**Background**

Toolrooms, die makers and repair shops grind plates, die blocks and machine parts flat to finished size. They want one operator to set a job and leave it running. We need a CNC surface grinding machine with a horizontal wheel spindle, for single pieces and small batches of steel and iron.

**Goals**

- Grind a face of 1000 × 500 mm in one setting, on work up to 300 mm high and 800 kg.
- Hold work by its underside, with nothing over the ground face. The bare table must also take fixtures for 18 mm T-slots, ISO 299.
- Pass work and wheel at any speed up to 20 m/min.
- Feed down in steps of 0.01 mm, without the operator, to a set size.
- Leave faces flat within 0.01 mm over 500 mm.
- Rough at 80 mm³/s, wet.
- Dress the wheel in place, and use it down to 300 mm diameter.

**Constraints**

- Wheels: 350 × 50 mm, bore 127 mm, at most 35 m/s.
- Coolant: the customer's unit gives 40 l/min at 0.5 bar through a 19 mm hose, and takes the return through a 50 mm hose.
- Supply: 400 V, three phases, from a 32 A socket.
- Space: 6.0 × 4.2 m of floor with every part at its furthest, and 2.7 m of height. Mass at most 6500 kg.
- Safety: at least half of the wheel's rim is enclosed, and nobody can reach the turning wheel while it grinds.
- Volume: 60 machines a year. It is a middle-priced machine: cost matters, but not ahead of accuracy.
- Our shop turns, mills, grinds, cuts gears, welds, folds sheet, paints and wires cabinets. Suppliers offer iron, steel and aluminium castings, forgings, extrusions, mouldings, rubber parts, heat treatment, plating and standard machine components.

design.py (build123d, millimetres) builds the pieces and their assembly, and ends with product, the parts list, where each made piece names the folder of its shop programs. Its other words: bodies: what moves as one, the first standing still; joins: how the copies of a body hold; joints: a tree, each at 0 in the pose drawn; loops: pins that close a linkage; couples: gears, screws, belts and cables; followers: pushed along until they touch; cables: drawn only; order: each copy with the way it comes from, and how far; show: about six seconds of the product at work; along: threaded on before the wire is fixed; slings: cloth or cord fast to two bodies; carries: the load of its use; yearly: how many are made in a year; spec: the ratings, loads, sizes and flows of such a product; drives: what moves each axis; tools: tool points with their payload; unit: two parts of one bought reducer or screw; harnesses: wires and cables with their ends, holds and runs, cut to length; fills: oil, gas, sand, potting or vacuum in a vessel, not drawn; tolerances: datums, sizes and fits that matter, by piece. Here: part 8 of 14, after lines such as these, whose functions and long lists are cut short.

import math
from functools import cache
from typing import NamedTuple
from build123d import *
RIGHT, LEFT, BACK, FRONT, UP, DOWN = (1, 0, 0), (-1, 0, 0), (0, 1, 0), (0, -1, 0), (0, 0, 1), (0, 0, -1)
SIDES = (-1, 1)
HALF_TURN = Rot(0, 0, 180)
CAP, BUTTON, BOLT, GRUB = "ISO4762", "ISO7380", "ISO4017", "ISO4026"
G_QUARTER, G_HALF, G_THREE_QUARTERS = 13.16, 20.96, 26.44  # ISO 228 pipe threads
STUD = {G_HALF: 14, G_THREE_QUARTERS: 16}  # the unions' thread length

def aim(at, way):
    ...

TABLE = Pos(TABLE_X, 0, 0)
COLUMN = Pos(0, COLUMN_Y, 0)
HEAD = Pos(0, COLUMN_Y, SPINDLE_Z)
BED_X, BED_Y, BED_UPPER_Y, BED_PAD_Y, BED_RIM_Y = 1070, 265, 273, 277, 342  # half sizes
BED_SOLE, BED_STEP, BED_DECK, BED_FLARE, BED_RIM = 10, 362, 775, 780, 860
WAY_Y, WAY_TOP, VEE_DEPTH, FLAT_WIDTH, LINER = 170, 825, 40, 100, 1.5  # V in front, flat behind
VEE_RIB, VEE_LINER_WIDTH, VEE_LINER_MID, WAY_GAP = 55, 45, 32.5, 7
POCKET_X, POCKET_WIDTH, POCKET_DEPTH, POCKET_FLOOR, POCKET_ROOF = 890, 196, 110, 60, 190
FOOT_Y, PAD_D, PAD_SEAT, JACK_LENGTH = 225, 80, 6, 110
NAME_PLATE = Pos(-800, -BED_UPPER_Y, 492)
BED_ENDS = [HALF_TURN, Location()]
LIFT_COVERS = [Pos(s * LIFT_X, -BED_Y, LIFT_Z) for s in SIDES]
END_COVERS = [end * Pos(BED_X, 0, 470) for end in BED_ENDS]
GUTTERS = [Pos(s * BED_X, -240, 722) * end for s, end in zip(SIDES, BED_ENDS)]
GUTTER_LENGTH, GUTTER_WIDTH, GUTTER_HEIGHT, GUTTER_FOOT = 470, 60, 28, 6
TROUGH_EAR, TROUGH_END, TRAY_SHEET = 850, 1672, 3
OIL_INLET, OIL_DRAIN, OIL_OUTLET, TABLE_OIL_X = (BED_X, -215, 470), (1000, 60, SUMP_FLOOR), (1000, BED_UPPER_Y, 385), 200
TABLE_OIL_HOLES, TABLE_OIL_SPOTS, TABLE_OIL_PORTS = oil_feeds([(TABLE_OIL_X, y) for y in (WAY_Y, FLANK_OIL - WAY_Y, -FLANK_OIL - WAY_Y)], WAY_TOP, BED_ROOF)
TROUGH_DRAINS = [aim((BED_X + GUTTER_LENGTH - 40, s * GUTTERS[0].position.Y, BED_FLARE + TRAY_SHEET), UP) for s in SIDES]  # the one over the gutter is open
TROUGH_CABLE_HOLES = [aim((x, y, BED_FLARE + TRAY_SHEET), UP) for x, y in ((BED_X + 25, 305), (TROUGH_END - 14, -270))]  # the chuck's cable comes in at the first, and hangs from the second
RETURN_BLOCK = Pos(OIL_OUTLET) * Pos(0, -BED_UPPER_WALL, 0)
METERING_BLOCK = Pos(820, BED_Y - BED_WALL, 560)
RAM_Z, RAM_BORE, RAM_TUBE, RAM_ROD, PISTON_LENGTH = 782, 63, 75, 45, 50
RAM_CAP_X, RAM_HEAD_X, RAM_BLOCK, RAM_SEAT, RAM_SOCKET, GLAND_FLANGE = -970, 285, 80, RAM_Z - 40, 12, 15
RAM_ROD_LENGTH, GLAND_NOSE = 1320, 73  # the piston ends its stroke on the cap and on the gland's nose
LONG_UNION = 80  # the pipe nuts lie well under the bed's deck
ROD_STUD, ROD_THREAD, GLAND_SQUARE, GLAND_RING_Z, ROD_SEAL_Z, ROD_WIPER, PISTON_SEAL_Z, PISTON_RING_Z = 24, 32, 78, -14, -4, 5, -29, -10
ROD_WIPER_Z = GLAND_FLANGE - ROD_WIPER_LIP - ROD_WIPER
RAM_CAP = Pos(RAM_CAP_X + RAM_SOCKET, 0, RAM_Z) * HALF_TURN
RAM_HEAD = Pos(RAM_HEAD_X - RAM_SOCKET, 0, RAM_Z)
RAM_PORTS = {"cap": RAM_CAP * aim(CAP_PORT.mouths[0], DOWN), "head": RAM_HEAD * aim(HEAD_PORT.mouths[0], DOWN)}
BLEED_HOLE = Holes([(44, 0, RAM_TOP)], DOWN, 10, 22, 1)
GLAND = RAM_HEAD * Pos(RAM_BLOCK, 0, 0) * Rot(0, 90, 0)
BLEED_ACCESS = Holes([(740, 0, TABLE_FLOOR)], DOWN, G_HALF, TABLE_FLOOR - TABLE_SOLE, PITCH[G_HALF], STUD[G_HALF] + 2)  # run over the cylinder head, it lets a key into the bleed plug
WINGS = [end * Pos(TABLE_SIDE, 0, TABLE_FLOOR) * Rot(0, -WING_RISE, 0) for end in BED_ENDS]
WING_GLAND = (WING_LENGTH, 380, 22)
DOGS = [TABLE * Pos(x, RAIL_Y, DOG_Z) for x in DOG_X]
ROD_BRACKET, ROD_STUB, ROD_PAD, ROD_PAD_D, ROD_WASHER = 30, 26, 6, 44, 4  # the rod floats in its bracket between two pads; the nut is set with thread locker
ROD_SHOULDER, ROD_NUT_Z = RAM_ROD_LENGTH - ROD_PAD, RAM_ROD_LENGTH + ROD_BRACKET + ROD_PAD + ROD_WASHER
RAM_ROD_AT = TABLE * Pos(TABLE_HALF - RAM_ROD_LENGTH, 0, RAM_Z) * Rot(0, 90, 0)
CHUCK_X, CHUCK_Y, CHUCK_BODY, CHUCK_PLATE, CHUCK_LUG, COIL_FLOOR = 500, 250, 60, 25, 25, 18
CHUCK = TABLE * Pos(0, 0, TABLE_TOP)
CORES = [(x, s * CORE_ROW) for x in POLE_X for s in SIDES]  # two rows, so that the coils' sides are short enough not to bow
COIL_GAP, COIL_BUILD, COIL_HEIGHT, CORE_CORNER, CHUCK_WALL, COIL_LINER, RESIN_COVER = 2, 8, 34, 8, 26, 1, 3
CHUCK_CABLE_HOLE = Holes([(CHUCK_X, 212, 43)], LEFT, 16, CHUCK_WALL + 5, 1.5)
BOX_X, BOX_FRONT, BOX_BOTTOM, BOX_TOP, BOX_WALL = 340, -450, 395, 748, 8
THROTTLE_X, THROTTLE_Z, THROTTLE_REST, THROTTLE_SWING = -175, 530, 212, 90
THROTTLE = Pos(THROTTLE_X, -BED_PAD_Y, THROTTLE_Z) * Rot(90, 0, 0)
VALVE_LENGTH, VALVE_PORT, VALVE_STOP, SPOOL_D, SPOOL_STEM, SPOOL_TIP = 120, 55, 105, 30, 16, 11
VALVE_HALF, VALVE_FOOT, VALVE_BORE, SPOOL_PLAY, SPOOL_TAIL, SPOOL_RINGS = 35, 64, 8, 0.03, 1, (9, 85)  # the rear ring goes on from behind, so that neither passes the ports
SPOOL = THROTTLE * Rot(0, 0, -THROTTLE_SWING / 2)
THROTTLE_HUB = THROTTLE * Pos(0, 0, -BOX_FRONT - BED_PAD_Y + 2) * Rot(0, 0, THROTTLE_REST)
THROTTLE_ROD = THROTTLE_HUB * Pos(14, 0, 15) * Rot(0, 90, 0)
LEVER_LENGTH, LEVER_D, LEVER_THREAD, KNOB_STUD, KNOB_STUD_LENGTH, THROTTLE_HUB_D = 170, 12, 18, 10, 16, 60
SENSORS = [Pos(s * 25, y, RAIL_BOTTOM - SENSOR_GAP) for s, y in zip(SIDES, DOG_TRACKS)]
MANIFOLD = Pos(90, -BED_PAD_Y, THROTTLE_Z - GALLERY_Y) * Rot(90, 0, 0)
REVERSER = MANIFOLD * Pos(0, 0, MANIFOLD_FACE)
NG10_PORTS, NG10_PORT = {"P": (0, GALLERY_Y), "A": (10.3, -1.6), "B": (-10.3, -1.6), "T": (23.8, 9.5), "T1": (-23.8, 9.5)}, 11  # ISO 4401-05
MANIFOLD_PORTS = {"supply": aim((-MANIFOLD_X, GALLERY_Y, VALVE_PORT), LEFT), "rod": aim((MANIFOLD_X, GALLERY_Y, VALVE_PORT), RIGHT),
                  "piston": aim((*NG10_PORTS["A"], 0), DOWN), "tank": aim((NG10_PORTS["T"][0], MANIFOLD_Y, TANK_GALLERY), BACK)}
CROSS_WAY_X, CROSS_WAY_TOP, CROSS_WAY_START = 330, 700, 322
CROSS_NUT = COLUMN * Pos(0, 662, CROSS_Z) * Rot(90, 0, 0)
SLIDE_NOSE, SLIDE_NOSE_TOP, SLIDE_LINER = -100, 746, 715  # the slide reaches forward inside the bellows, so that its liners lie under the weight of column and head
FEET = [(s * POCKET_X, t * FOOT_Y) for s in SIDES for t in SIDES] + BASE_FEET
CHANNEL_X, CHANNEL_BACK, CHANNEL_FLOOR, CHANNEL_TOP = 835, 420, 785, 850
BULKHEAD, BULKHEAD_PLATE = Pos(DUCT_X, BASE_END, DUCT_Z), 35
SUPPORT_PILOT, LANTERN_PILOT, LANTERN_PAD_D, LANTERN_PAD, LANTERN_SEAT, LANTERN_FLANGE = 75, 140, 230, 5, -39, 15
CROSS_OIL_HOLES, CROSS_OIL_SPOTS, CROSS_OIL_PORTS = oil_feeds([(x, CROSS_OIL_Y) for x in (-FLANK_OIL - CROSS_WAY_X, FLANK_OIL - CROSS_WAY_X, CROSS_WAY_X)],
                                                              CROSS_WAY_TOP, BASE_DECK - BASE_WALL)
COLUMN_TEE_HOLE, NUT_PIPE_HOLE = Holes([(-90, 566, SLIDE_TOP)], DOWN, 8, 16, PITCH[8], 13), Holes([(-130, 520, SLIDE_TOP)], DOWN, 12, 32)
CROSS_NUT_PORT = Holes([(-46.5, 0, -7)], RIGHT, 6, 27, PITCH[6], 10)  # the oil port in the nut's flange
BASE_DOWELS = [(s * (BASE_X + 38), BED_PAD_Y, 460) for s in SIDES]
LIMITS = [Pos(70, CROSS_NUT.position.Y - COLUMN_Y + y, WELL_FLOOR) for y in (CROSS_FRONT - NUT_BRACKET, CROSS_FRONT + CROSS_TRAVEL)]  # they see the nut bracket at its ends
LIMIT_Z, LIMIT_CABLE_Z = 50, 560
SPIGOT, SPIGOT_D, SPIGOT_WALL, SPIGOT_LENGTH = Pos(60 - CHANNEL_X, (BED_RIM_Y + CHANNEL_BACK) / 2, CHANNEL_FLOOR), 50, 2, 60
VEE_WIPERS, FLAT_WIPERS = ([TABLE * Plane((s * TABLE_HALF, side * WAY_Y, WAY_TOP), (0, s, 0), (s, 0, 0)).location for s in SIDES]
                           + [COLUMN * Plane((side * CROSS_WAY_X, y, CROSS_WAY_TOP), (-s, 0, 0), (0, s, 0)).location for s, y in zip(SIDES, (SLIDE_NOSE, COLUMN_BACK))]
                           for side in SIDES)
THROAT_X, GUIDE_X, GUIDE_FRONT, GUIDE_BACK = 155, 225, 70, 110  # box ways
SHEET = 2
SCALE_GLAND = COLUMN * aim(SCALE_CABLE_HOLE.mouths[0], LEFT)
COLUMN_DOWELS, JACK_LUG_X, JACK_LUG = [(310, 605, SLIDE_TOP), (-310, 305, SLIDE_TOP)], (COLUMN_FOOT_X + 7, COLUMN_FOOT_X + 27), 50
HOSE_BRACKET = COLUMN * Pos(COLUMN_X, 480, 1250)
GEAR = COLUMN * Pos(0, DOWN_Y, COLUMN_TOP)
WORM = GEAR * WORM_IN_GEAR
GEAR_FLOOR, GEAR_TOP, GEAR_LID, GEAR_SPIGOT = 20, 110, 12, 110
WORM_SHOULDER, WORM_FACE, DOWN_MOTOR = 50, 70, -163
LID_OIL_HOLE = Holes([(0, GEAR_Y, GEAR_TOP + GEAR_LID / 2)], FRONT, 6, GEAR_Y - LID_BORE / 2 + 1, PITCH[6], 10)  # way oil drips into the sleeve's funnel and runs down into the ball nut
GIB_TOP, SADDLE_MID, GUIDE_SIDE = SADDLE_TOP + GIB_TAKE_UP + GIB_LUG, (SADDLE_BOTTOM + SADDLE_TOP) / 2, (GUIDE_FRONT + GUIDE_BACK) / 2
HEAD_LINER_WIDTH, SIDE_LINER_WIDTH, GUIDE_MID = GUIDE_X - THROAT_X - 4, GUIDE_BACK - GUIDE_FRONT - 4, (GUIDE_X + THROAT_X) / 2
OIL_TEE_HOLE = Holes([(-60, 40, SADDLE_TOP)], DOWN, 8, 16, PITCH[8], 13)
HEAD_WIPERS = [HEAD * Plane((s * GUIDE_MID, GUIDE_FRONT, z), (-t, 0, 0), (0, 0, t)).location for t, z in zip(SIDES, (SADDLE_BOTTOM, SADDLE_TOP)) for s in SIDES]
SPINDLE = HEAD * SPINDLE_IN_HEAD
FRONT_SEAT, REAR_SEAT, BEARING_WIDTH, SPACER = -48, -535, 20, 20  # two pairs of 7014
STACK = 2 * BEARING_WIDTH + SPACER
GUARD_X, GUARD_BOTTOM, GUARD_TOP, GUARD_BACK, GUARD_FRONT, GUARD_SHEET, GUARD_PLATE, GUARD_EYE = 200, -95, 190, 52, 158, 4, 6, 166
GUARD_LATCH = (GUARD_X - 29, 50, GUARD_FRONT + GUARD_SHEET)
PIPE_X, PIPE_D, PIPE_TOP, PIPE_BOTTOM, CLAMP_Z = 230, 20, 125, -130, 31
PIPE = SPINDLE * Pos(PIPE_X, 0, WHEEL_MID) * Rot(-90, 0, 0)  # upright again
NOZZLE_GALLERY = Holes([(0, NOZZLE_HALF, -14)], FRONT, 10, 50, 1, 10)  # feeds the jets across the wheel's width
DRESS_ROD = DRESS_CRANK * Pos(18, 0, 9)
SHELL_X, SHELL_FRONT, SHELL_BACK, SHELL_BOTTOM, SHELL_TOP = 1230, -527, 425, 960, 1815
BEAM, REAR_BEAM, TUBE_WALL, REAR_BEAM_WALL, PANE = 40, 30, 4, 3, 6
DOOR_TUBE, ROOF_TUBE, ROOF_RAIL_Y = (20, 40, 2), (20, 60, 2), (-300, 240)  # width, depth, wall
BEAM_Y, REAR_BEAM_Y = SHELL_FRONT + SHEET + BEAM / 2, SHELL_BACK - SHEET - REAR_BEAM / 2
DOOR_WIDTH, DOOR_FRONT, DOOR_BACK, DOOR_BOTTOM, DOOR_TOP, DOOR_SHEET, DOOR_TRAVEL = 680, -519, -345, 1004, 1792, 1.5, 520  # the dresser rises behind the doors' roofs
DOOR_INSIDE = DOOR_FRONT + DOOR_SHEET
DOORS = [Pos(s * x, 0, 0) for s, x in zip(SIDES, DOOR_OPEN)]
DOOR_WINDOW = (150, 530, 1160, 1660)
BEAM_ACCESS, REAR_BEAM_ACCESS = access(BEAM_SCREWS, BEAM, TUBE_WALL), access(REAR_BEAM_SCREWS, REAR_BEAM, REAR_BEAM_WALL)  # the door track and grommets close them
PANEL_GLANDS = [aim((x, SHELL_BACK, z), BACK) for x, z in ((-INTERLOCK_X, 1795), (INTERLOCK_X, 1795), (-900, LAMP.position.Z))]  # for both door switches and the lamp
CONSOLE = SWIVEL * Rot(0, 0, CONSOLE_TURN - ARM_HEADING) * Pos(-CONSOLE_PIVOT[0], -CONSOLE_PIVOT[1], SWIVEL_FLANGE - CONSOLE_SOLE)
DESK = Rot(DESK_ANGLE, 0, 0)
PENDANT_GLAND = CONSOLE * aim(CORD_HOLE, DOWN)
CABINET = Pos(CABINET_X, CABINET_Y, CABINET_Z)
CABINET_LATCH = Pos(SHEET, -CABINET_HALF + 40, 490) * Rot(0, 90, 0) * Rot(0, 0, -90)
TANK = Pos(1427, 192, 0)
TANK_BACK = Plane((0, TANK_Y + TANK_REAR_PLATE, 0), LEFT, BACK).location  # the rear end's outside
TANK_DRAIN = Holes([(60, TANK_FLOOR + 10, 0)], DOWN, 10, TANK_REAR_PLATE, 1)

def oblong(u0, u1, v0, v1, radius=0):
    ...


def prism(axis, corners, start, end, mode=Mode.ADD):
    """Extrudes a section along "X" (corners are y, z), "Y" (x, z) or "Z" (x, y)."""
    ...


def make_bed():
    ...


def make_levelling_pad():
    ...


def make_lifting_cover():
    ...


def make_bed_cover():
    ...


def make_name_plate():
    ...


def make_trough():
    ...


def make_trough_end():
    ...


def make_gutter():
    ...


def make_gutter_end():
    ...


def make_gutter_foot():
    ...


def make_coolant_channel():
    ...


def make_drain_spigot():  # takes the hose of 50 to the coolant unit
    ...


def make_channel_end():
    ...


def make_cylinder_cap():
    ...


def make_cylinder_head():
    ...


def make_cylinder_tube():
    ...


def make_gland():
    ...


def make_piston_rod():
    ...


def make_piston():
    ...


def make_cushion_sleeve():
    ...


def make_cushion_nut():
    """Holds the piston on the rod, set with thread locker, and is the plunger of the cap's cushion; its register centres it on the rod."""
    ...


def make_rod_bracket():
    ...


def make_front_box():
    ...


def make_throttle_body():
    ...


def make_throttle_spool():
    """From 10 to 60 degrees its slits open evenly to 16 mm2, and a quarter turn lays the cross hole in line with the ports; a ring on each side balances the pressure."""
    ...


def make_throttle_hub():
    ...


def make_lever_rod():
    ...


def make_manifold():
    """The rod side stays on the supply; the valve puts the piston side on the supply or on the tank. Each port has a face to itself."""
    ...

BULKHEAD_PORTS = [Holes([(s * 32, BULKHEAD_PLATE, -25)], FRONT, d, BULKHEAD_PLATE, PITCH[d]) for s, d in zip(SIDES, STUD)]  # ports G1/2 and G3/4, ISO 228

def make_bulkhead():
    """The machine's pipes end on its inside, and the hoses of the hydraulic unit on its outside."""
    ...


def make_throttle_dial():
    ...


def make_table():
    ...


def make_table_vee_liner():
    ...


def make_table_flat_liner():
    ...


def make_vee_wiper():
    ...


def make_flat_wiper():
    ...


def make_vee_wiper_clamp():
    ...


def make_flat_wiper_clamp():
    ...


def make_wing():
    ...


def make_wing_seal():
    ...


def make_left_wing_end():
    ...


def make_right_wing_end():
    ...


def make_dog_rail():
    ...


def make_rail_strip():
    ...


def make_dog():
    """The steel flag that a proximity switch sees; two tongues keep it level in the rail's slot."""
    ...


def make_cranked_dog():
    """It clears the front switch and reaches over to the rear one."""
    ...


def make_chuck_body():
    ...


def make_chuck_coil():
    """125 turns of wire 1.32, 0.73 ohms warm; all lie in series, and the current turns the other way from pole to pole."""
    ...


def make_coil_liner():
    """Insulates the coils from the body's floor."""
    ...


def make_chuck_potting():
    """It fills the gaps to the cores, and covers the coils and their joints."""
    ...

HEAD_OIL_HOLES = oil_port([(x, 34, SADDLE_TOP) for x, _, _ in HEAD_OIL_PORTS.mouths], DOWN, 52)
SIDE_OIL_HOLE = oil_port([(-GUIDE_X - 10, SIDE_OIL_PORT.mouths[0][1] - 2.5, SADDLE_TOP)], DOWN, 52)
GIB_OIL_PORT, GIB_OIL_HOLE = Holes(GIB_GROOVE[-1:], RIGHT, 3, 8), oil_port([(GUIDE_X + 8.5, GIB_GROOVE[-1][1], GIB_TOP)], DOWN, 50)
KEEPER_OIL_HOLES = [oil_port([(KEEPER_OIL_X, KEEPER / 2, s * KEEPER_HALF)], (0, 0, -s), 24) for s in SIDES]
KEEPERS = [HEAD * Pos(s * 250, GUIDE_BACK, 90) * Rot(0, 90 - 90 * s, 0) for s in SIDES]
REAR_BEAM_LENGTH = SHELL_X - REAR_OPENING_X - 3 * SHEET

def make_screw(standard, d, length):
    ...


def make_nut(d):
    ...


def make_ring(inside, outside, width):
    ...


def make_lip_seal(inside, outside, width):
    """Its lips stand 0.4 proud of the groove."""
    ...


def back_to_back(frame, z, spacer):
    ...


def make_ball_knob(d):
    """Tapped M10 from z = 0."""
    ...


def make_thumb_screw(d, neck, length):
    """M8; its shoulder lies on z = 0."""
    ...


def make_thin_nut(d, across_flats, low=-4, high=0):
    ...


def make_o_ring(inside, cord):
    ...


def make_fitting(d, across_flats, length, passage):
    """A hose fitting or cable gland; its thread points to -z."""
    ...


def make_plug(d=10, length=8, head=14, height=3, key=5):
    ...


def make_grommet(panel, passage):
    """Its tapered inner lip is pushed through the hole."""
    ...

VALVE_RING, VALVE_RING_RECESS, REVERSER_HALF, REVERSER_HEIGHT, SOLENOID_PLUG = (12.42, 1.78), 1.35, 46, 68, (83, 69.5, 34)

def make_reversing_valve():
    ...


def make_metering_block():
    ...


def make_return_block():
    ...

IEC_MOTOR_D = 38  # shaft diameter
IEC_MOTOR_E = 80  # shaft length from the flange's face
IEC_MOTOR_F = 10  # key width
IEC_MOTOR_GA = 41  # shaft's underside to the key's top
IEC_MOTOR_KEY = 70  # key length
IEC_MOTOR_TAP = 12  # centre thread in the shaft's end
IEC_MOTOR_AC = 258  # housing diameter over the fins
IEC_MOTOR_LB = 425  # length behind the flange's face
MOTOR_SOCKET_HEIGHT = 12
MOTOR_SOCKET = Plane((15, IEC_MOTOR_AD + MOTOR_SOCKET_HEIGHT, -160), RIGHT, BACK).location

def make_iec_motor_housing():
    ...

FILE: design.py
def make_spindle_motor():
    """The terminal box's lid carries the socket for a hooded plug."""
    with BuildPart() as motor:
        add(make_iec_motor_housing())
        with Locations(MOTOR_SOCKET):
            prism("Z", oblong(-41, 41, -22, 22, 4), -MOTOR_SOCKET_HEIGHT, 0)
    return motor.part


def make_iec_motor_cowl():
    with BuildPart() as cowl:
        with Locations((0, 0, -IEC_MOTOR_LB)):
            Cylinder(IEC_MOTOR_AC / 2, IEC_MOTOR_AC * 0.4, align=(Align.CENTER, Align.CENTER, Align.MIN))
        fillet(cowl.edges().group_by(Axis.Z)[0], IEC_MOTOR_AC * 0.05)
        with Locations((0, 0, 3 - IEC_MOTOR_LB)):
            Cylinder(IEC_MOTOR_AC * 0.47, IEC_MOTOR_AC, align=(Align.CENTER, Align.CENTER, Align.MIN), mode=Mode.SUBTRACT)
        with BuildSketch(Plane.XY.offset(-IEC_MOTOR_LB)):
            for k in (0.36, 0.3, 0.24, 0.18, 0.12):
                Circle(IEC_MOTOR_AC * (k + 0.018))
                Circle(IEC_MOTOR_AC * (k - 0.018), mode=Mode.SUBTRACT)
            with PolarLocations(0, 3):
                Rectangle(IEC_MOTOR_AC, IEC_MOTOR_AC * 0.04, mode=Mode.SUBTRACT)  # spokes
        extrude(amount=4, mode=Mode.SUBTRACT)  # air grille
    return cowl.part


def make_iec_motor_shaft():
    with BuildPart() as shaft:
        with Locations((0, 0, IEC_MOTOR_E)):
            Cylinder(IEC_MOTOR_D / 2, IEC_MOTOR_E + IEC_MOTOR_LB - 0.1 * IEC_MOTOR_AC, align=(Align.CENTER, Align.CENTER, Align.MAX))
        chamfer(shaft.edges().group_by(Axis.Z)[-1], IEC_MOTOR_D * 0.05)
        with Locations((0, IEC_MOTOR_GA - IEC_MOTOR_D / 2, IEC_MOTOR_E / 2)):
            Box(IEC_MOTOR_F, IEC_MOTOR_D / 2, IEC_MOTOR_KEY, align=(Align.CENTER, Align.MAX, Align.CENTER))  # key
        with Locations((0, 0, IEC_MOTOR_E)):
            Cylinder(IEC_MOTOR_TAP / 2, 4 * IEC_MOTOR_TAP, mode=Mode.SUBTRACT)
        with Locations((0, 0, -IEC_MOTOR_LB + 0.2 * IEC_MOTOR_AC)):
            Cylinder(IEC_MOTOR_AC * 0.1, IEC_MOTOR_AC * 0.16)  # fan
            with PolarLocations(IEC_MOTOR_AC * 0.22, 7):
                Box(IEC_MOTOR_AC * 0.28, 3, IEC_MOTOR_AC * 0.16)
    return shaft.part


SCREW_SUPPORT_FIXED_BORE = 30  # journal
SCREW_SUPPORT_FIXED_W = 93  # width of the block, or of the flange's square
SCREW_SUPPORT_FIXED_H = 117  # height of the block, or the flange's diameter
SCREW_SUPPORT_FIXED_AXIS = 0  # foot to axis; 0 on a flange
SCREW_SUPPORT_FIXED_L = 62  # housing length
SCREW_SUPPORT_FIXED_COVER = 0  # cover thickness
SCREW_SUPPORT_FIXED_PX = 95  # foot holes across, or bolt circle
SCREW_SUPPORT_FIXED_PZ = 0  # foot holes along the axis
SCREW_SUPPORT_FIXED_HOLE = 11  # screw hole
SCREW_SUPPORT_FIXED_PILOT = SUPPORT_PILOT - 0.03  # body diameter g6 of a flange; bearings' outside on a block
SCREW_SUPPORT_FIXED_SEAT = 32  # length of the pilot before the flange
SCREW_SUPPORT_FIXED_FT = 30  # flange thickness, or height of the block's ears
SCREW_SUPPORT_FIXED_TOP = 0  # width of the block above its ears
SCREW_SUPPORT_FIXED_INNER = 66  # length of inner rings and collars


def make_screw_support_fixed_housing():
    top = (Align.CENTER, Align.CENTER, Align.MAX)
    with BuildPart() as housing:
        if SCREW_SUPPORT_FIXED_AXIS:
            with Locations((0, -SCREW_SUPPORT_FIXED_AXIS, -2)):
                Box(SCREW_SUPPORT_FIXED_W, SCREW_SUPPORT_FIXED_FT, SCREW_SUPPORT_FIXED_L, align=(Align.CENTER, Align.MIN, Align.MAX))
                Box(SCREW_SUPPORT_FIXED_TOP, SCREW_SUPPORT_FIXED_H, SCREW_SUPPORT_FIXED_L, align=(Align.CENTER, Align.MIN, Align.MAX))
            with Locations((0, 0, -2 - SCREW_SUPPORT_FIXED_L)):
                Box(SCREW_SUPPORT_FIXED_TOP - 2, min(SCREW_SUPPORT_FIXED_TOP - 2, 2 * (SCREW_SUPPORT_FIXED_H - SCREW_SUPPORT_FIXED_AXIS) - 2), SCREW_SUPPORT_FIXED_COVER, align=top)
            with Locations(*[Location((x * SCREW_SUPPORT_FIXED_PX / 2, 0, -2 - SCREW_SUPPORT_FIXED_L / 2 + z * SCREW_SUPPORT_FIXED_PZ / 2), (90, 0, 0)) for x in (-1, 1) for z in (-1, 1)]):
                Cylinder(SCREW_SUPPORT_FIXED_HOLE / 2, 3 * SCREW_SUPPORT_FIXED_H, mode=Mode.SUBTRACT)
        else:
            with Locations((0, 0, -2 - SCREW_SUPPORT_FIXED_SEAT)):
                Cylinder(SCREW_SUPPORT_FIXED_H / 2, SCREW_SUPPORT_FIXED_FT, align=top)
                Box(SCREW_SUPPORT_FIXED_W, SCREW_SUPPORT_FIXED_W, SCREW_SUPPORT_FIXED_FT, align=top, mode=Mode.INTERSECT)
                with PolarLocations(SCREW_SUPPORT_FIXED_PX / 2, 4, 45):
                    Cylinder(SCREW_SUPPORT_FIXED_HOLE / 2, 3 * SCREW_SUPPORT_FIXED_FT, mode=Mode.SUBTRACT)
            with Locations((0, 0, -2)):
                Cylinder(SCREW_SUPPORT_FIXED_PILOT / 2, SCREW_SUPPORT_FIXED_SEAT, align=top)
        Cylinder(0.7 * SCREW_SUPPORT_FIXED_BORE + 1.55, 4 * SCREW_SUPPORT_FIXED_L, mode=Mode.SUBTRACT)
    return housing.part


def make_screw_support_fixed_inner():
    with BuildPart() as inner:
        Cylinder(0.7 * SCREW_SUPPORT_FIXED_BORE + 1.5, SCREW_SUPPORT_FIXED_INNER, align=(Align.CENTER, Align.CENTER, Align.MAX))  # collars and inner rings
        Cylinder(SCREW_SUPPORT_FIXED_BORE / 2, 3 * SCREW_SUPPORT_FIXED_INNER, mode=Mode.SUBTRACT)
    return inner.part


EMERGENCY_STOP_D = 22  # threaded body in the hole
EMERGENCY_STOP_COLLAR = 29.5  # collar diameter
EMERGENCY_STOP_COLLAR_H = 11  # collar height
EMERGENCY_STOP_HEAD = 40  # mushroom head diameter
EMERGENCY_STOP_HEAD_H = 19  # head height
EMERGENCY_STOP_RISE = 39  # head's top above the panel, without a key
EMERGENCY_STOP_TRAVEL = 5  # travel to the latch
EMERGENCY_STOP_KEY_D = 0  # lock barrel in the head, 0 for twist release
EMERGENCY_STOP_PANEL = 2  # panel thickness that it is drawn for
EMERGENCY_STOP_MAX_PANEL = 5  # thickest panel
EMERGENCY_STOP_NUT = 29  # fixing ring diameter
EMERGENCY_STOP_NUT_H = 6  # fixing ring height
EMERGENCY_STOP_DEEP = 47  # depth behind the panel's front, without solder tabs
EMERGENCY_STOP_BLOCK_W = 10  # width of one contact block
EMERGENCY_STOP_BLOCK_L = 38  # length of the contact blocks
EMERGENCY_STOP_BLOCKS = 2  # contact blocks side by side
EMERGENCY_STOP_SCREW = 5.5  # head of a terminal screw, turned from behind (0: solder tabs)
EMERGENCY_STOP_TERM_W = 0  # solder tab's width (0: screw terminals)
EMERGENCY_STOP_TERM_T = 0  # solder tab's thickness
EMERGENCY_STOP_TERM_L = 0  # solder tab's length


def make_emergency_stop_body():
    with BuildPart() as body:
        Cylinder(EMERGENCY_STOP_COLLAR / 2, EMERGENCY_STOP_COLLAR_H, align=(Align.CENTER, Align.CENTER, Align.MIN))
        fillet(body.edges().group_by(Axis.Z)[-1], 1.2)
        Cylinder(EMERGENCY_STOP_D / 2, EMERGENCY_STOP_MAX_PANEL + EMERGENCY_STOP_NUT_H + 2, rotation=(180, 0, 0), align=(Align.CENTER, Align.CENTER, Align.MIN))
        with Locations((0, 0, EMERGENCY_STOP_COLLAR_H)):
            Cylinder(0.41 * EMERGENCY_STOP_D + 0.15, 2 * EMERGENCY_STOP_TRAVEL + 2, mode=Mode.SUBTRACT)  # the head's stem slides here
    return body.part


def make_emergency_stop_head():
    with BuildPart() as head:
        with Locations((0, 0, EMERGENCY_STOP_RISE - EMERGENCY_STOP_HEAD_H / 2)):
            Cylinder(EMERGENCY_STOP_HEAD / 2, EMERGENCY_STOP_HEAD_H)
        fillet(head.edges().group_by(Axis.Z)[-1], 0.5 * EMERGENCY_STOP_HEAD_H)
        fillet(head.edges().group_by(Axis.Z)[0], 1.5)
        with Locations((0, 0, EMERGENCY_STOP_COLLAR_H - 0.8)):
            Cylinder(0.41 * EMERGENCY_STOP_D, EMERGENCY_STOP_RISE - EMERGENCY_STOP_COLLAR_H - 2, align=(Align.CENTER, Align.CENTER, Align.MIN))
        if EMERGENCY_STOP_KEY_D:
            with Locations((0, 0, EMERGENCY_STOP_RISE - 1)):
                Cylinder(EMERGENCY_STOP_KEY_D / 2, 5, align=(Align.CENTER, Align.CENTER, Align.MIN))
            with Locations((0, 0, EMERGENCY_STOP_RISE + 4)):
                Box(2, 0.55 * EMERGENCY_STOP_KEY_D, 6, mode=Mode.SUBTRACT)  # keyway
        else:
            with BuildSketch(Plane.XY.offset(EMERGENCY_STOP_RISE)):  # arrows that show the way to turn
                for a in (0, 120, 240):
                    SlotArc(CenterArc((0, 0), 0.19 * EMERGENCY_STOP_HEAD, a, 60), 0.035 * EMERGENCY_STOP_HEAD)
                    with Locations(Location((0.19 * EMERGENCY_STOP_HEAD * math.cos(math.radians(a)), 0.19 * EMERGENCY_STOP_HEAD * math.sin(math.radians(a)), 0), (0, 0, a + 30))):
                        RegularPolygon(0.07 * EMERGENCY_STOP_HEAD, 3)
            extrude(amount=-0.7, mode=Mode.SUBTRACT)
    return head.part


def make_emergency_stop_nut():
    with BuildPart() as nut:
        with Locations((0, 0, -EMERGENCY_STOP_PANEL - EMERGENCY_STOP_NUT_H / 2)):
            Cylinder(EMERGENCY_STOP_NUT / 2, EMERGENCY_STOP_NUT_H)
            with PolarLocations(EMERGENCY_STOP_NUT / 2, 12):
                Cylinder(0.05 * EMERGENCY_STOP_NUT, EMERGENCY_STOP_NUT_H, mode=Mode.SUBTRACT)
            Cylinder(EMERGENCY_STOP_D / 2, EMERGENCY_STOP_NUT_H, mode=Mode.SUBTRACT)
    return nut.part


def make_emergency_stop_contacts():
    top = -EMERGENCY_STOP_MAX_PANEL - EMERGENCY_STOP_NUT_H - 2
    with BuildPart() as contacts:
        with Locations((0, 0, top - 3)):
            Box(EMERGENCY_STOP_COLLAR, EMERGENCY_STOP_COLLAR, 6)  # coupling on the body's end
        fillet(contacts.edges().filter_by(Axis.Z), 2)
        with Locations((0, 0, (top - 6 - EMERGENCY_STOP_DEEP) / 2)):
            with GridLocations(EMERGENCY_STOP_BLOCK_W, 0, EMERGENCY_STOP_BLOCKS, 1):
                Box(EMERGENCY_STOP_BLOCK_W - 0.3, EMERGENCY_STOP_BLOCK_L, EMERGENCY_STOP_DEEP + top - 6)
        if EMERGENCY_STOP_SCREW:
            with GridLocations(EMERGENCY_STOP_BLOCK_W, EMERGENCY_STOP_BLOCK_L, EMERGENCY_STOP_BLOCKS, 2):
                with Locations((0, 0, 8 - EMERGENCY_STOP_DEEP)):
                    Box(4.5, 12, 4.5, mode=Mode.SUBTRACT)  # the wire goes in at the block's end
            with GridLocations(EMERGENCY_STOP_BLOCK_W, EMERGENCY_STOP_BLOCK_L - 10, EMERGENCY_STOP_BLOCKS, 2):
                with Locations((0, 0, -EMERGENCY_STOP_DEEP)):
                    Cylinder(EMERGENCY_STOP_SCREW / 2 + 0.5, 6, mode=Mode.SUBTRACT)
                with Locations((0, 0, 2.2 - EMERGENCY_STOP_DEEP)):
                    Cylinder(EMERGENCY_STOP_SCREW / 2, 2.4)  # terminal screw, sunk
                with Locations((0, 0, 1 - EMERGENCY_STOP_DEEP)):
                    Box(EMERGENCY_STOP_SCREW, 1, 1.6, mode=Mode.SUBTRACT)
        else:
            with Locations((0, 0, -EMERGENCY_STOP_DEEP - EMERGENCY_STOP_TERM_L / 2)):
                with GridLocations(EMERGENCY_STOP_BLOCK_W, EMERGENCY_STOP_BLOCK_L - 1.6 * EMERGENCY_STOP_TERM_W, EMERGENCY_STOP_BLOCKS, 2):
                    Box(EMERGENCY_STOP_TERM_W, EMERGENCY_STOP_TERM_T, EMERGENCY_STOP_TERM_L)
    return contacts.part


INDUSTRIAL_PUSH_BUTTON_BEZEL = 29.5  # bezel diameter
INDUSTRIAL_PUSH_BUTTON_BEZEL_H = 11  # bezel height
INDUSTRIAL_PUSH_BUTTON_THREAD = 22  # barrel thread, major diameter
INDUSTRIAL_PUSH_BUTTON_BUTTON = 22.5  # button diameter
INDUSTRIAL_PUSH_BUTTON_RAISE = 0  # button's top above the bezel
INDUSTRIAL_PUSH_BUTTON_TRAVEL = 4  # button travel
INDUSTRIAL_PUSH_BUTTON_PANEL = 2  # panel thickness for which the nut is drawn
INDUSTRIAL_PUSH_BUTTON_BLOCKS = [-10]  # x of each contact block's middle
INDUSTRIAL_PUSH_BUTTON_BLOCK_L = 40  # contact block length, along y
INDUSTRIAL_PUSH_BUTTON_DEPTH = 52  # depth behind the panel's front


def make_industrial_push_button_barrel():
    with BuildPart() as barrel:
        with Locations((0, 0, INDUSTRIAL_PUSH_BUTTON_BEZEL_H / 2)):
            Cylinder(INDUSTRIAL_PUSH_BUTTON_BEZEL / 2, INDUSTRIAL_PUSH_BUTTON_BEZEL_H)
        chamfer(barrel.edges().sort_by(Axis.Z)[-1], 2.2)
        with Locations((0, 0, -9)):
            Cylinder(INDUSTRIAL_PUSH_BUTTON_THREAD / 2, 18)
        with Locations((0, 0, 1)):
            Cylinder(INDUSTRIAL_PUSH_BUTTON_BUTTON / 2 + 0.15, 20, align=(Align.CENTER, Align.CENTER, Align.MIN), mode=Mode.SUBTRACT)
        with Locations((0, INDUSTRIAL_PUSH_BUTTON_THREAD / 2, -0.8)):
            Box(3, 2.4, 1.6)  # key for the notch in the panel
    return barrel.part


def make_industrial_push_button_button():
    with BuildPart() as button:
        with Locations((0, 0, 1.2 + INDUSTRIAL_PUSH_BUTTON_TRAVEL)):
            Cylinder(INDUSTRIAL_PUSH_BUTTON_BUTTON / 2, INDUSTRIAL_PUSH_BUTTON_BEZEL_H + INDUSTRIAL_PUSH_BUTTON_RAISE - 1.2 - INDUSTRIAL_PUSH_BUTTON_TRAVEL, align=(Align.CENTER, Align.CENTER, Align.MIN))
        fillet(button.edges().sort_by(Axis.Z)[-1], 0.8)
    return button.part


def make_industrial_push_button_nut():
    with BuildPart() as nut:
        with BuildSketch(Plane.XY.offset(-INDUSTRIAL_PUSH_BUTTON_PANEL)):
            Circle(14)
            with PolarLocations(14, 12):
                Circle(1, mode=Mode.SUBTRACT)  # grips for the ring spanner
            Circle(INDUSTRIAL_PUSH_BUTTON_THREAD / 2 + 0.05, mode=Mode.SUBTRACT)
        extrude(amount=-5)
    return nut.part


def make_industrial_push_button_blocks():
    with BuildPart() as blocks:
        with BuildSketch(Plane.XY.offset(-14)):
            RectangleRounded(30, INDUSTRIAL_PUSH_BUTTON_BLOCK_L, 2)  # collar that clips on the barrel
        extrude(amount=-10)
        with Locations((0, 0, -14)):
            Cylinder(INDUSTRIAL_PUSH_BUTTON_THREAD / 2 + 0.05, 8, mode=Mode.SUBTRACT)
        with Locations(*[(x, 0, -12 - INDUSTRIAL_PUSH_BUTTON_DEPTH / 2) for x in INDUSTRIAL_PUSH_BUTTON_BLOCKS]):
            Box(9.6, INDUSTRIAL_PUSH_BUTTON_BLOCK_L - 2, INDUSTRIAL_PUSH_BUTTON_DEPTH - 24)
        with Locations(*[(x, s * (INDUSTRIAL_PUSH_BUTTON_BLOCK_L / 2 - 6), -INDUSTRIAL_PUSH_BUTTON_DEPTH) for x in INDUSTRIAL_PUSH_BUTTON_BLOCKS for s in (-1, 1)]):
            Cylinder(3.3, 8, mode=Mode.SUBTRACT)  # terminal screws
        with Locations(*[(x, s * (INDUSTRIAL_PUSH_BUTTON_BLOCK_L / 2 - 6), -INDUSTRIAL_PUSH_BUTTON_DEPTH + 3) for x in INDUSTRIAL_PUSH_BUTTON_BLOCKS for s in (-1, 1)]):
            Cylinder(2.8, 2.4)
            Box(6, 0.8, 1.2, align=(Align.CENTER, Align.CENTER, Align.MAX), mode=Mode.SUBTRACT)
    return blocks.part


SELECTOR_SWITCH_REACH = 14  # handle's length from the axis to its pointer end
SELECTOR_SWITCH_BEZEL = 30  # bezel diameter
SELECTOR_SWITCH_RIM = 9  # bezel height above the panel
SELECTOR_SWITCH_FACE = 23  # diameter of the turning part in the bezel
SELECTOR_SWITCH_TALL = 25  # highest point above the panel
SELECTOR_SWITCH_DRAWN = 45
SELECTOR_SWITCH_PANEL = 2  # panel thickness that the nut is drawn for
SELECTOR_SWITCH_BLOCKS = 1  # contact blocks: one in the middle, or two left and right of it
SELECTOR_SWITCH_DEPTH = 45  # depth behind the panel's front, without wires


def make_selector_switch_head():
    with BuildPart() as head:
        with Locations((0, 0, SELECTOR_SWITCH_RIM / 2)):
            Cylinder(SELECTOR_SWITCH_BEZEL / 2, SELECTOR_SWITCH_RIM)
        chamfer(head.edges().group_by(Axis.Z)[-1], 1.5)
        with Locations((0, 0, -8)):
            Cylinder(11, 16)  # M22 barrel through the panel
        with Locations((0, 11.5, -0.4 * SELECTOR_SWITCH_PANEL)):
            Box(3, 2.4, 0.8 * SELECTOR_SWITCH_PANEL)  # lug that sits in the hole's notch
        with Locations((0, 0, SELECTOR_SWITCH_RIM / 2 + 1)):
            Cylinder(SELECTOR_SWITCH_FACE / 2 + 0.15, SELECTOR_SWITCH_RIM - 2, mode=Mode.SUBTRACT)  # pocket for the turning part
        with Locations((0, 0, -9)):
            Cylinder(8, 14, mode=Mode.SUBTRACT)
    return head.part


def make_selector_switch_nut():
    with BuildPart() as nut:
        with Locations((0, 0, -SELECTOR_SWITCH_PANEL - 2.5)):
            Cylinder(14.3, 5)
            Cylinder(11, 5, mode=Mode.SUBTRACT)
            with PolarLocations(14.6, 12):
                Cylinder(1.2, 5, mode=Mode.SUBTRACT)  # grips for the ring spanner
    return nut.part


def make_selector_switch_handle():
    with BuildPart() as handle:
        with Locations((0, 0, SELECTOR_SWITCH_RIM / 2 + 1.25)):
            Cylinder(SELECTOR_SWITCH_FACE / 2, SELECTOR_SWITCH_RIM - 1.5)
        with BuildSketch(Plane.XY.offset(SELECTOR_SWITCH_RIM + 0.3)):
            with Locations((0, (SELECTOR_SWITCH_REACH - 13) / 2)):
                RectangleRounded(8, SELECTOR_SWITCH_REACH + 13, 3.5)
        extrude(amount=SELECTOR_SWITCH_TALL - SELECTOR_SWITCH_RIM - 0.3, taper=3)
        fillet(handle.edges().group_by(Axis.Z)[-1], 0.8)
        with Locations((0, SELECTOR_SWITCH_REACH / 2 + 1, SELECTOR_SWITCH_TALL)):
            Box(1.6, SELECTOR_SWITCH_REACH - 5, 1, mode=Mode.SUBTRACT)  # pointer line
    return handle.part.rotate(Axis.Z, SELECTOR_SWITCH_DRAWN)

def make_selector_switch_contacts():
    deep = SELECTOR_SWITCH_DEPTH - 20
    with BuildPart() as block:
        with Locations((0, 0, -16)):
            Box(30, 34, 8)  # carrier, clamped on the barrel
        with Locations((0, 0, -14)):
            Cylinder(11.05, 4, mode=Mode.SUBTRACT)
        with Locations((0, 0, -20 - deep / 2)):
            with GridLocations(20, 1, SELECTOR_SWITCH_BLOCKS, 1):  # three places, 10 apart; of two blocks the middle stays free
                Box(9.8, 40, deep)
        with Locations((0, 0, -SELECTOR_SWITCH_DEPTH)):
            with GridLocations(20, 30, SELECTOR_SWITCH_BLOCKS, 2):
                Cylinder(3.3, 8, mode=Mode.SUBTRACT)
        with Locations((0, 0, -SELECTOR_SWITCH_DEPTH + 3)):
            with GridLocations(20, 30, SELECTOR_SWITCH_BLOCKS, 2):
                Cylinder(2.9, 2)  # terminal screws
                with Locations((0, 0, -1)):
                    Box(5, 0.8, 1.2, mode=Mode.SUBTRACT)
        with Locations((0, 0, -SELECTOR_SWITCH_DEPTH + 8)):
            with GridLocations(20, 40, SELECTOR_SWITCH_BLOCKS, 2):
                Box(5, 8, 4, mode=Mode.SUBTRACT)  # wire entries
    return block.part


INDUCTIVE_SENSOR_D = 12  # thread
INDUCTIVE_SENSOR_PITCH = 1  # pitch
INDUCTIVE_SENSOR_L = 60  # length in all
INDUCTIVE_SENSOR_LT = 42  # threaded length
INDUCTIVE_SENSOR_CAP = 0  # plastic nose that must stand free of metal; 0: flush
INDUCTIVE_SENSOR_PLUG = 12  # plug's thread


def make_inductive_sensor_barrel():
    with BuildPart() as barrel:
        Cylinder(INDUCTIVE_SENSOR_D / 2 - 0.7 * INDUCTIVE_SENSOR_PITCH, INDUCTIVE_SENSOR_L - 9, align=(Align.CENTER, Align.CENTER, Align.MAX))
        with Locations((0, 0, -INDUCTIVE_SENSOR_CAP)):
            Cylinder(INDUCTIVE_SENSOR_D / 2, INDUCTIVE_SENSOR_LT - INDUCTIVE_SENSOR_CAP, align=(Align.CENTER, Align.CENTER, Align.MAX))
        with Locations((0, 0, -INDUCTIVE_SENSOR_L)):
            Cylinder(INDUCTIVE_SENSOR_PLUG / 2, 10, align=(Align.CENTER, Align.CENTER, Align.MIN))
            Cylinder(INDUCTIVE_SENSOR_PLUG / 2 - 1.2, 6, align=(Align.CENTER, Align.CENTER, Align.MIN), mode=Mode.SUBTRACT)  # the plug's mouth
    return barrel.part


# ======== Places of repeated pieces

ALONG_X = Rot(0, 90, 0)
TABLE_VEE_LINERS = [TABLE * Pos(0, -WAY_Y, WAY_TOP - VEE_DEPTH) * Rot(45 * s, 0, 0) * Pos(0, s * VEE_LINER_MID, 0) for s in SIDES]
SLIDE_MID = SLIDE_NOSE + SLIDE_LINER / 2
SLIDE_VEE_LINERS = [COLUMN * Pos(-CROSS_WAY_X, SLIDE_MID, CROSS_WAY_TOP - VEE_DEPTH) * Rot(0, 0, 90) * Rot(45 * s, 0, 0) * Pos(0, s * VEE_LINER_MID, 0) for s in SIDES]
HEAD_LINERS = [HEAD * Plane((s * GUIDE_MID, GUIDE_FRONT, SADDLE_MID), UP, FRONT).location for s in SIDES]
SIDE_LINER = HEAD * Plane((-GUIDE_X, GUIDE_SIDE, SADDLE_MID), UP, LEFT).location
OIL_TEE, HEAD_OIL_BLOCK = COLUMN * Pos(COLUMN_TEE_HOLE.mouths[0]), HEAD * Pos(OIL_TEE_HOLE.mouths[0])
WAY_FITTINGS = [aim(mouth, DOWN) for mouth in TABLE_OIL_PORTS.mouths + CROSS_OIL_PORTS.mouths]
HEAD_FITTINGS = [[Pos(place.position) for place in (HEAD * Pos(front), HEAD * Pos(side.mouths[0]), keeper * Pos(back.mouths[0]))]  # left and right: the way's front, side and back
                 for front, side, keeper, back in zip(HEAD_OIL_HOLES.mouths, (SIDE_OIL_HOLE, GIB_OIL_HOLE), KEEPERS, KEEPER_OIL_HOLES)]
OIL_FITTINGS = [CROSS_NUT * aim(CROSS_NUT_PORT.mouths[0], LEFT), GEAR * aim(LID_OIL_HOLE.mouths[0], BACK), *WAY_FITTINGS, *HEAD_FITTINGS[0], *HEAD_FITTINGS[1]]
DOWELS = [aim(p, BACK) for p in BASE_DOWELS] + [COLUMN * Pos(p) for p in COLUMN_DOWELS]
SPINDLE_SEATS = (FRONT_SEAT, REAR_SEAT - STACK)
SPINDLE_BEARINGS = [place for z in SPINDLE_SEATS for place in back_to_back(SPINDLE, z, SPACER)]
SPACERS = [SPINDLE * Pos(0, 0, z + BEARING_WIDTH) for z in SPINDLE_SEATS]
SPINDLE_LOCK_NUTS = [SPINDLE * Pos(0, 0, FRONT_SEAT + STACK), SPINDLE * Pos(0, 0, REAR_SEAT - STACK) * Rot(180, 0, 0)]
NUT_BEARINGS = back_to_back(GEAR, GEAR_FLOOR - 2 * BEARING_WIDTH, 0)
WORM_BEARINGS = [WORM * Pos(0, 0, -WORM_SHOULDER - 15), WORM * Pos(0, 0, WORM_SHOULDER + 15) * Rot(180, 0, 0)]
GUARD_LATCH_AT, CABINET_LATCH_AT = SPINDLE * Pos(GUARD_LATCH), CABINET * CABINET_LATCH
LATCHES = [GUARD_LATCH_AT, CABINET_LATCH_AT]
LATCH_NUTS = [GUARD_LATCH_AT * Pos(0, 0, -GUARD_SHEET), CABINET_LATCH_AT * Pos(0, 0, -SHEET)]
LATCH_LUGS = [SPINDLE * Pos(GUARD_X - GUARD_SHEET, GUARD_LATCH[1], GUARD_FRONT), CABINET_LATCH_AT * Pos(28, 0, -2 * SHEET)]
TAP = PIPE * Pos(0, 0, PIPE_TOP + 14)
DOOR_EDGES = [door * Pos(s * x, 0, 0) for s, door in zip(SIDES, DOORS) for x in (DOOR_TUBE[0] / 2, DOOR_WIDTH - DOOR_TUBE[0] / 2)]
DOOR_BARS = [door * Pos(s * DOOR_WIDTH / 2, 0, z) for s, door in zip(SIDES, DOORS) for z in (DOOR_BOTTOM + 45, DOOR_TOP - 15)]
DOOR_PANES = [door * Pos(s * (DOOR_WINDOW[0] + DOOR_WINDOW[1]) / 2, DOOR_INSIDE, 0) for s, door in zip(SIDES, DOORS)]
SWITCH_NUTS = [Pos(p.position.X, p.position.Y, z) for p in SENSORS for z in (BOX_TOP + 4, BOX_TOP - BOX_WALL)]
LIMIT_SWITCHES = [p * aim((-16.5, 0, LIMIT_Z), LEFT) for p in LIMITS]
LIMIT_NUTS = [p * aim((x, 0, LIMIT_Z), LEFT) for p in LIMITS for x in (-4, TRAY_SHEET)]
NOZZLE_PLUG, DRAIN_PLUG = PIPE * Pos(0, 0, PIPE_BOTTOM) * aim(NOZZLE_GALLERY.mouths[0], BACK), TANK * TANK_BACK * Pos(TANK_DRAIN.mouths[0])
BLEED_PLUGS = [block_at * aim(BLEED_HOLE.mouths[0], UP) for block_at in (RAM_CAP, RAM_HEAD)]
BLIND_GROMMETS = [TROUGH_DRAINS[0], *[HALF_TURN * hole for hole in (TROUGH_DRAINS[1], *TROUGH_CABLE_HOLES)], *[Pos(mouth) for mouth in REAR_BEAM_ACCESS.mouths]]
SPLASH_FLAPS = [Pos(s * (SHELL_X - SHEET - REAR_BEAM_LENGTH / 2), REAR_BEAM_Y - REAR_BEAM / 2, SHELL_BOTTOM) for s in SIDES]
CHUCK_GLANDS = [CHUCK * Pos(CHUCK_CABLE_HOLE.mouths[0]) * ALONG_X, TABLE * WINGS[1] * Pos(WING_GLAND) * ALONG_X]
UNIONS = {"throttle in": THROTTLE * aim((-VALVE_HALF, 0, VALVE_PORT), LEFT), "throttle out": THROTTLE * aim((VALVE_HALF, 0, VALVE_PORT), RIGHT),
          **{name: MANIFOLD * MANIFOLD_PORTS[name] for name in ("supply", "rod")},
          "inlet": BULKHEAD * Pos(0, -BULKHEAD_PLATE, 0) * aim(BULKHEAD_PORTS[0].mouths[0], FRONT)}
LARGE_UNIONS = {"tank": MANIFOLD * MANIFOLD_PORTS["tank"], "return": BULKHEAD * Pos(0, -BULKHEAD_PLATE, 0) * aim(BULKHEAD_PORTS[1].mouths[0], FRONT)}
PISTON_UNION = MANIFOLD * MANIFOLD_PORTS["piston"]  # it reaches through the bed's wall, beside the hand hole
WALL_GLANDS = [*PANEL_GLANDS, PENDANT_GLAND]
CABLE_GLANDS = [*WALL_GLANDS, SCALE_GLAND]
HOSE_TAIL = HOSE_BRACKET * Pos(40, 0, 15)
BEHIND_SHEET = Pos(0, 0, -SHEET)


def on_desk(points):
    return [CONSOLE * DESK * Pos(*p) for p in points]


def copies(places, piece):
    return [place * piece for place in places]


if __name__ == "__main__":
    assembly = Compound(children=[
        Location() * make_bed(),  # Bed-1
        *copies([Pos(x, y, 0) for x, y in FEET], make_levelling_pad()),  # Levelling pad
        *copies([Pos(x, y, PAD_SEAT + JACK_LENGTH) for x, y in FEET], make_screw(BOLT, 24, JACK_LENGTH)),  # Levelling screw
        *copies([Pos(x, y, POCKET_FLOOR) for x, y in FEET], make_nut(24)),  # Levelling nut
        *copies(LIFT_COVERS, make_lifting_cover()),  # Lifting cover
        *copies(END_COVERS, make_bed_cover()),  # Bed cover
        NAME_PLATE * make_name_plate(),  # Name plate-1
        Pos(OIL_INLET) * ALONG_X * make_fitting(G_QUARTER, 17, 18, 6),  # Oil inlet-1
        *copies(BED_ENDS, make_trough()),  # Trough
        *copies([end * Pos(TROUGH_END, 0, BED_FLARE) for end in BED_ENDS], make_trough_end()),  # Trough end
        *copies(TROUGH_CABLE_HOLES, make_grommet(TRAY_SHEET, 10)),  # Trough grommet
        *copies(BLIND_GROMMETS, make_grommet(TRAY_SHEET, 0)),  # Blind grommet
        *copies(GUTTERS, make_gutter()),  # Gutter
        *copies([p * Pos(GUTTER_LENGTH, 0, 0) for p in GUTTERS], make_gutter_end()),  # Gutter end
        *copies(GUTTERS, make_gutter_foot()),  # Gutter foot
        Location() * make_coolant_channel(),  # Coolant channel-1
        *copies([Pos(s * (CHANNEL_X + SHEET / 2), BED_RIM_Y, CHANNEL_FLOOR) for s in SIDES], make_channel_end()),  # Channel end
        SPIGOT * make_drain_spigot(),  # Drain spigot-1
        RAM_CAP * make_cylinder_cap(),  # Cylinder cap-1
        RAM_HEAD * make_cylinder_head(),  # Cylinder head-1
        Pos(RAM_CAP_X, 0, RAM_Z) * ALONG_X * make_cylinder_tube(),  # Cylinder tube-1
        GLAND * make_gland(),  # Gland-1
        GLAND * Pos(0, 0, ROD_SEAL_Z) * make_lip_seal(RAM_ROD, RAM_ROD + 10, 8),  # Rod seal-1
        GLAND * Pos(0, 0, ROD_WIPER_Z) * make_lip_seal(RAM_ROD, RAM_ROD + 8, ROD_WIPER),  # Rod wiper-1
        GLAND * Pos(0, 0, GLAND_RING_Z) * make_o_ring(60, 3),  # Gland ring-1
        *copies([*BLEED_PLUGS, NOZZLE_PLUG, DRAIN_PLUG], make_plug()),  # Screw plug
        RAM_ROD_AT * make_piston_rod(),  # Piston rod-1
        RAM_ROD_AT * make_piston(),  # Piston-1
        RAM_ROD_AT * Pos(0, 0, PISTON_SEAL_Z) * make_lip_seal(RAM_BORE - 10, RAM_BORE, 8),  # Piston seal-1
        RAM_ROD_AT * Pos(0, 0, PISTON_RING_Z) * make_o_ring(ROD_STUD, 2),  # Piston O-ring-1
        RAM_ROD_AT * make_cushion_sleeve(),  # Cushion sleeve-1
        RAM_ROD_AT * Pos(0, 0, -PISTON_LENGTH) * Rot(180, 0, 0) * make_cushion_nut(),  # Cushion nut-1
        *copies([RAM_ROD_AT * Pos(0, 0, z) for z in (ROD_SHOULDER, RAM_ROD_LENGTH + ROD_BRACKET)], make_ring(ROD_STUD, ROD_PAD_D, ROD_PAD)),  # Rod pad
        RAM_ROD_AT * Pos(0, 0, ROD_NUT_Z - ROD_WASHER) * make_ring(ROD_STUD + 1, ROD_PAD_D, ROD_WASHER),  # Rod washer-1
        RAM_ROD_AT * Pos(0, 0, ROD_NUT_Z) * make_nut(ROD_STUD),  # Rod nut-1
        TABLE * make_rod_bracket(),  # Rod bracket-1
        Location() * make_front_box(),  # Front box-1
        THROTTLE * make_throttle_body(),  # Throttle body-1
        SPOOL * make_throttle_spool(),  # Throttle spool-1
        *copies([THROTTLE * Pos(0, 0, z) for z in SPOOL_RINGS], make_o_ring(25, 3)),  # Spool ring
        THROTTLE * aim((0, VALVE_HALF, VALVE_STOP), BACK) * make_thin_nut(10, 16, 0, 5),  # Spool stop nut-1
        THROTTLE_HUB * make_throttle_hub(),  # Throttle hub-1
        THROTTLE_ROD * make_lever_rod(),  # Lever rod-1
        *copies([THROTTLE_ROD * Pos(0, 0, LEVER_LENGTH - KNOB_STUD_LENGTH), DRESS_ROD * Pos(0, 0, 180)], make_ball_knob(32)),  # Ball knob
        Pos(THROTTLE_X, BOX_FRONT, THROTTLE_Z) * Rot(90, 0, 0) * make_throttle_dial(),  # Throttle dial-1
        MANIFOLD * make_manifold(),  # Manifold-1
        REVERSER * make_reversing_valve(),  # Reversing valve-1
        *copies([REVERSER * Pos(*port, VALVE_RING_RECESS / 2) for port in NG10_PORTS.values()], make_o_ring(*VALVE_RING)),  # Valve ring
        BULKHEAD * make_bulkhead(),  # Bulkhead-1
        *copies(list(UNIONS.values()), make_fitting(G_HALF, 27, 30, 12)),  # Pipe union
        *copies(list(LARGE_UNIONS.values()), make_fitting(G_THREE_QUARTERS, 32, 36, 18)),  # Large pipe union
        RAM_PORTS["head"] * make_fitting(G_HALF, 27, LONG_UNION, 12),  # Long union-1
        *copies([RAM_PORTS["cap"], PISTON_UNION], make_fitting(G_THREE_QUARTERS, 32, LONG_UNION, 18)),  # Large long union
        METERING_BLOCK * make_metering_block(),  # Metering block-1
        RETURN_BLOCK * make_return_block(),  # Return block-1
        TABLE * make_table(),  # Table-1
        TABLE * Pos(BLEED_ACCESS.mouths[0]) * make_plug(G_HALF, STUD[G_HALF], 26, 4, 10),  # Table plug-1
        *copies(TABLE_VEE_LINERS, make_table_vee_liner()),  # Table vee liner
        TABLE * Pos(0, WAY_Y, WAY_TOP) * make_table_flat_liner(),  # Table flat liner-1
        *copies(VEE_WIPERS, make_vee_wiper()),  # Vee wiper
        *copies(FLAT_WIPERS + HEAD_WIPERS, make_flat_wiper()),  # Flat wiper
        *copies(VEE_WIPERS, make_vee_wiper_clamp()),  # Vee wiper clamp
        *copies(FLAT_WIPERS + HEAD_WIPERS, make_flat_wiper_clamp()),  # Flat wiper clamp
        *copies([TABLE * w for w in WINGS], make_wing()),  # Wing
        *copies([TABLE * w for w in WINGS], make_wing_seal()),  # Wing seal
        TABLE * WINGS[0] * make_left_wing_end(),  # Left wing end-1
        TABLE * WINGS[1] * make_right_wing_end(),  # Right wing end-1
        TABLE * make_dog_rail(),  # Dog rail-1
        TABLE * make_rail_strip(),  # Rail strip-1
        DOGS[0] * make_dog(),  # Dog-1
        DOGS[1] * make_cranked_dog(),  # Cranked dog-1
        *copies([p * Pos(0, -SHEET, 0) * Rot(90, 0, 0) for p in DOGS], make_thumb_screw(32, 10, 14)),  # Dog knob
        CHUCK * make_chuck_body(),  # Chuck body-1
        CHUCK * Pos(0, 0, COIL_FLOOR) * make_coil_liner(),  # Coil liner-1
        *copies([CHUCK * Pos(*core, COIL_FLOOR + COIL_LINER) for core in CORES], make_chuck_coil()),  # Chuck coil
        CHUCK * make_chuck_potting(),  # Chuck potting-1
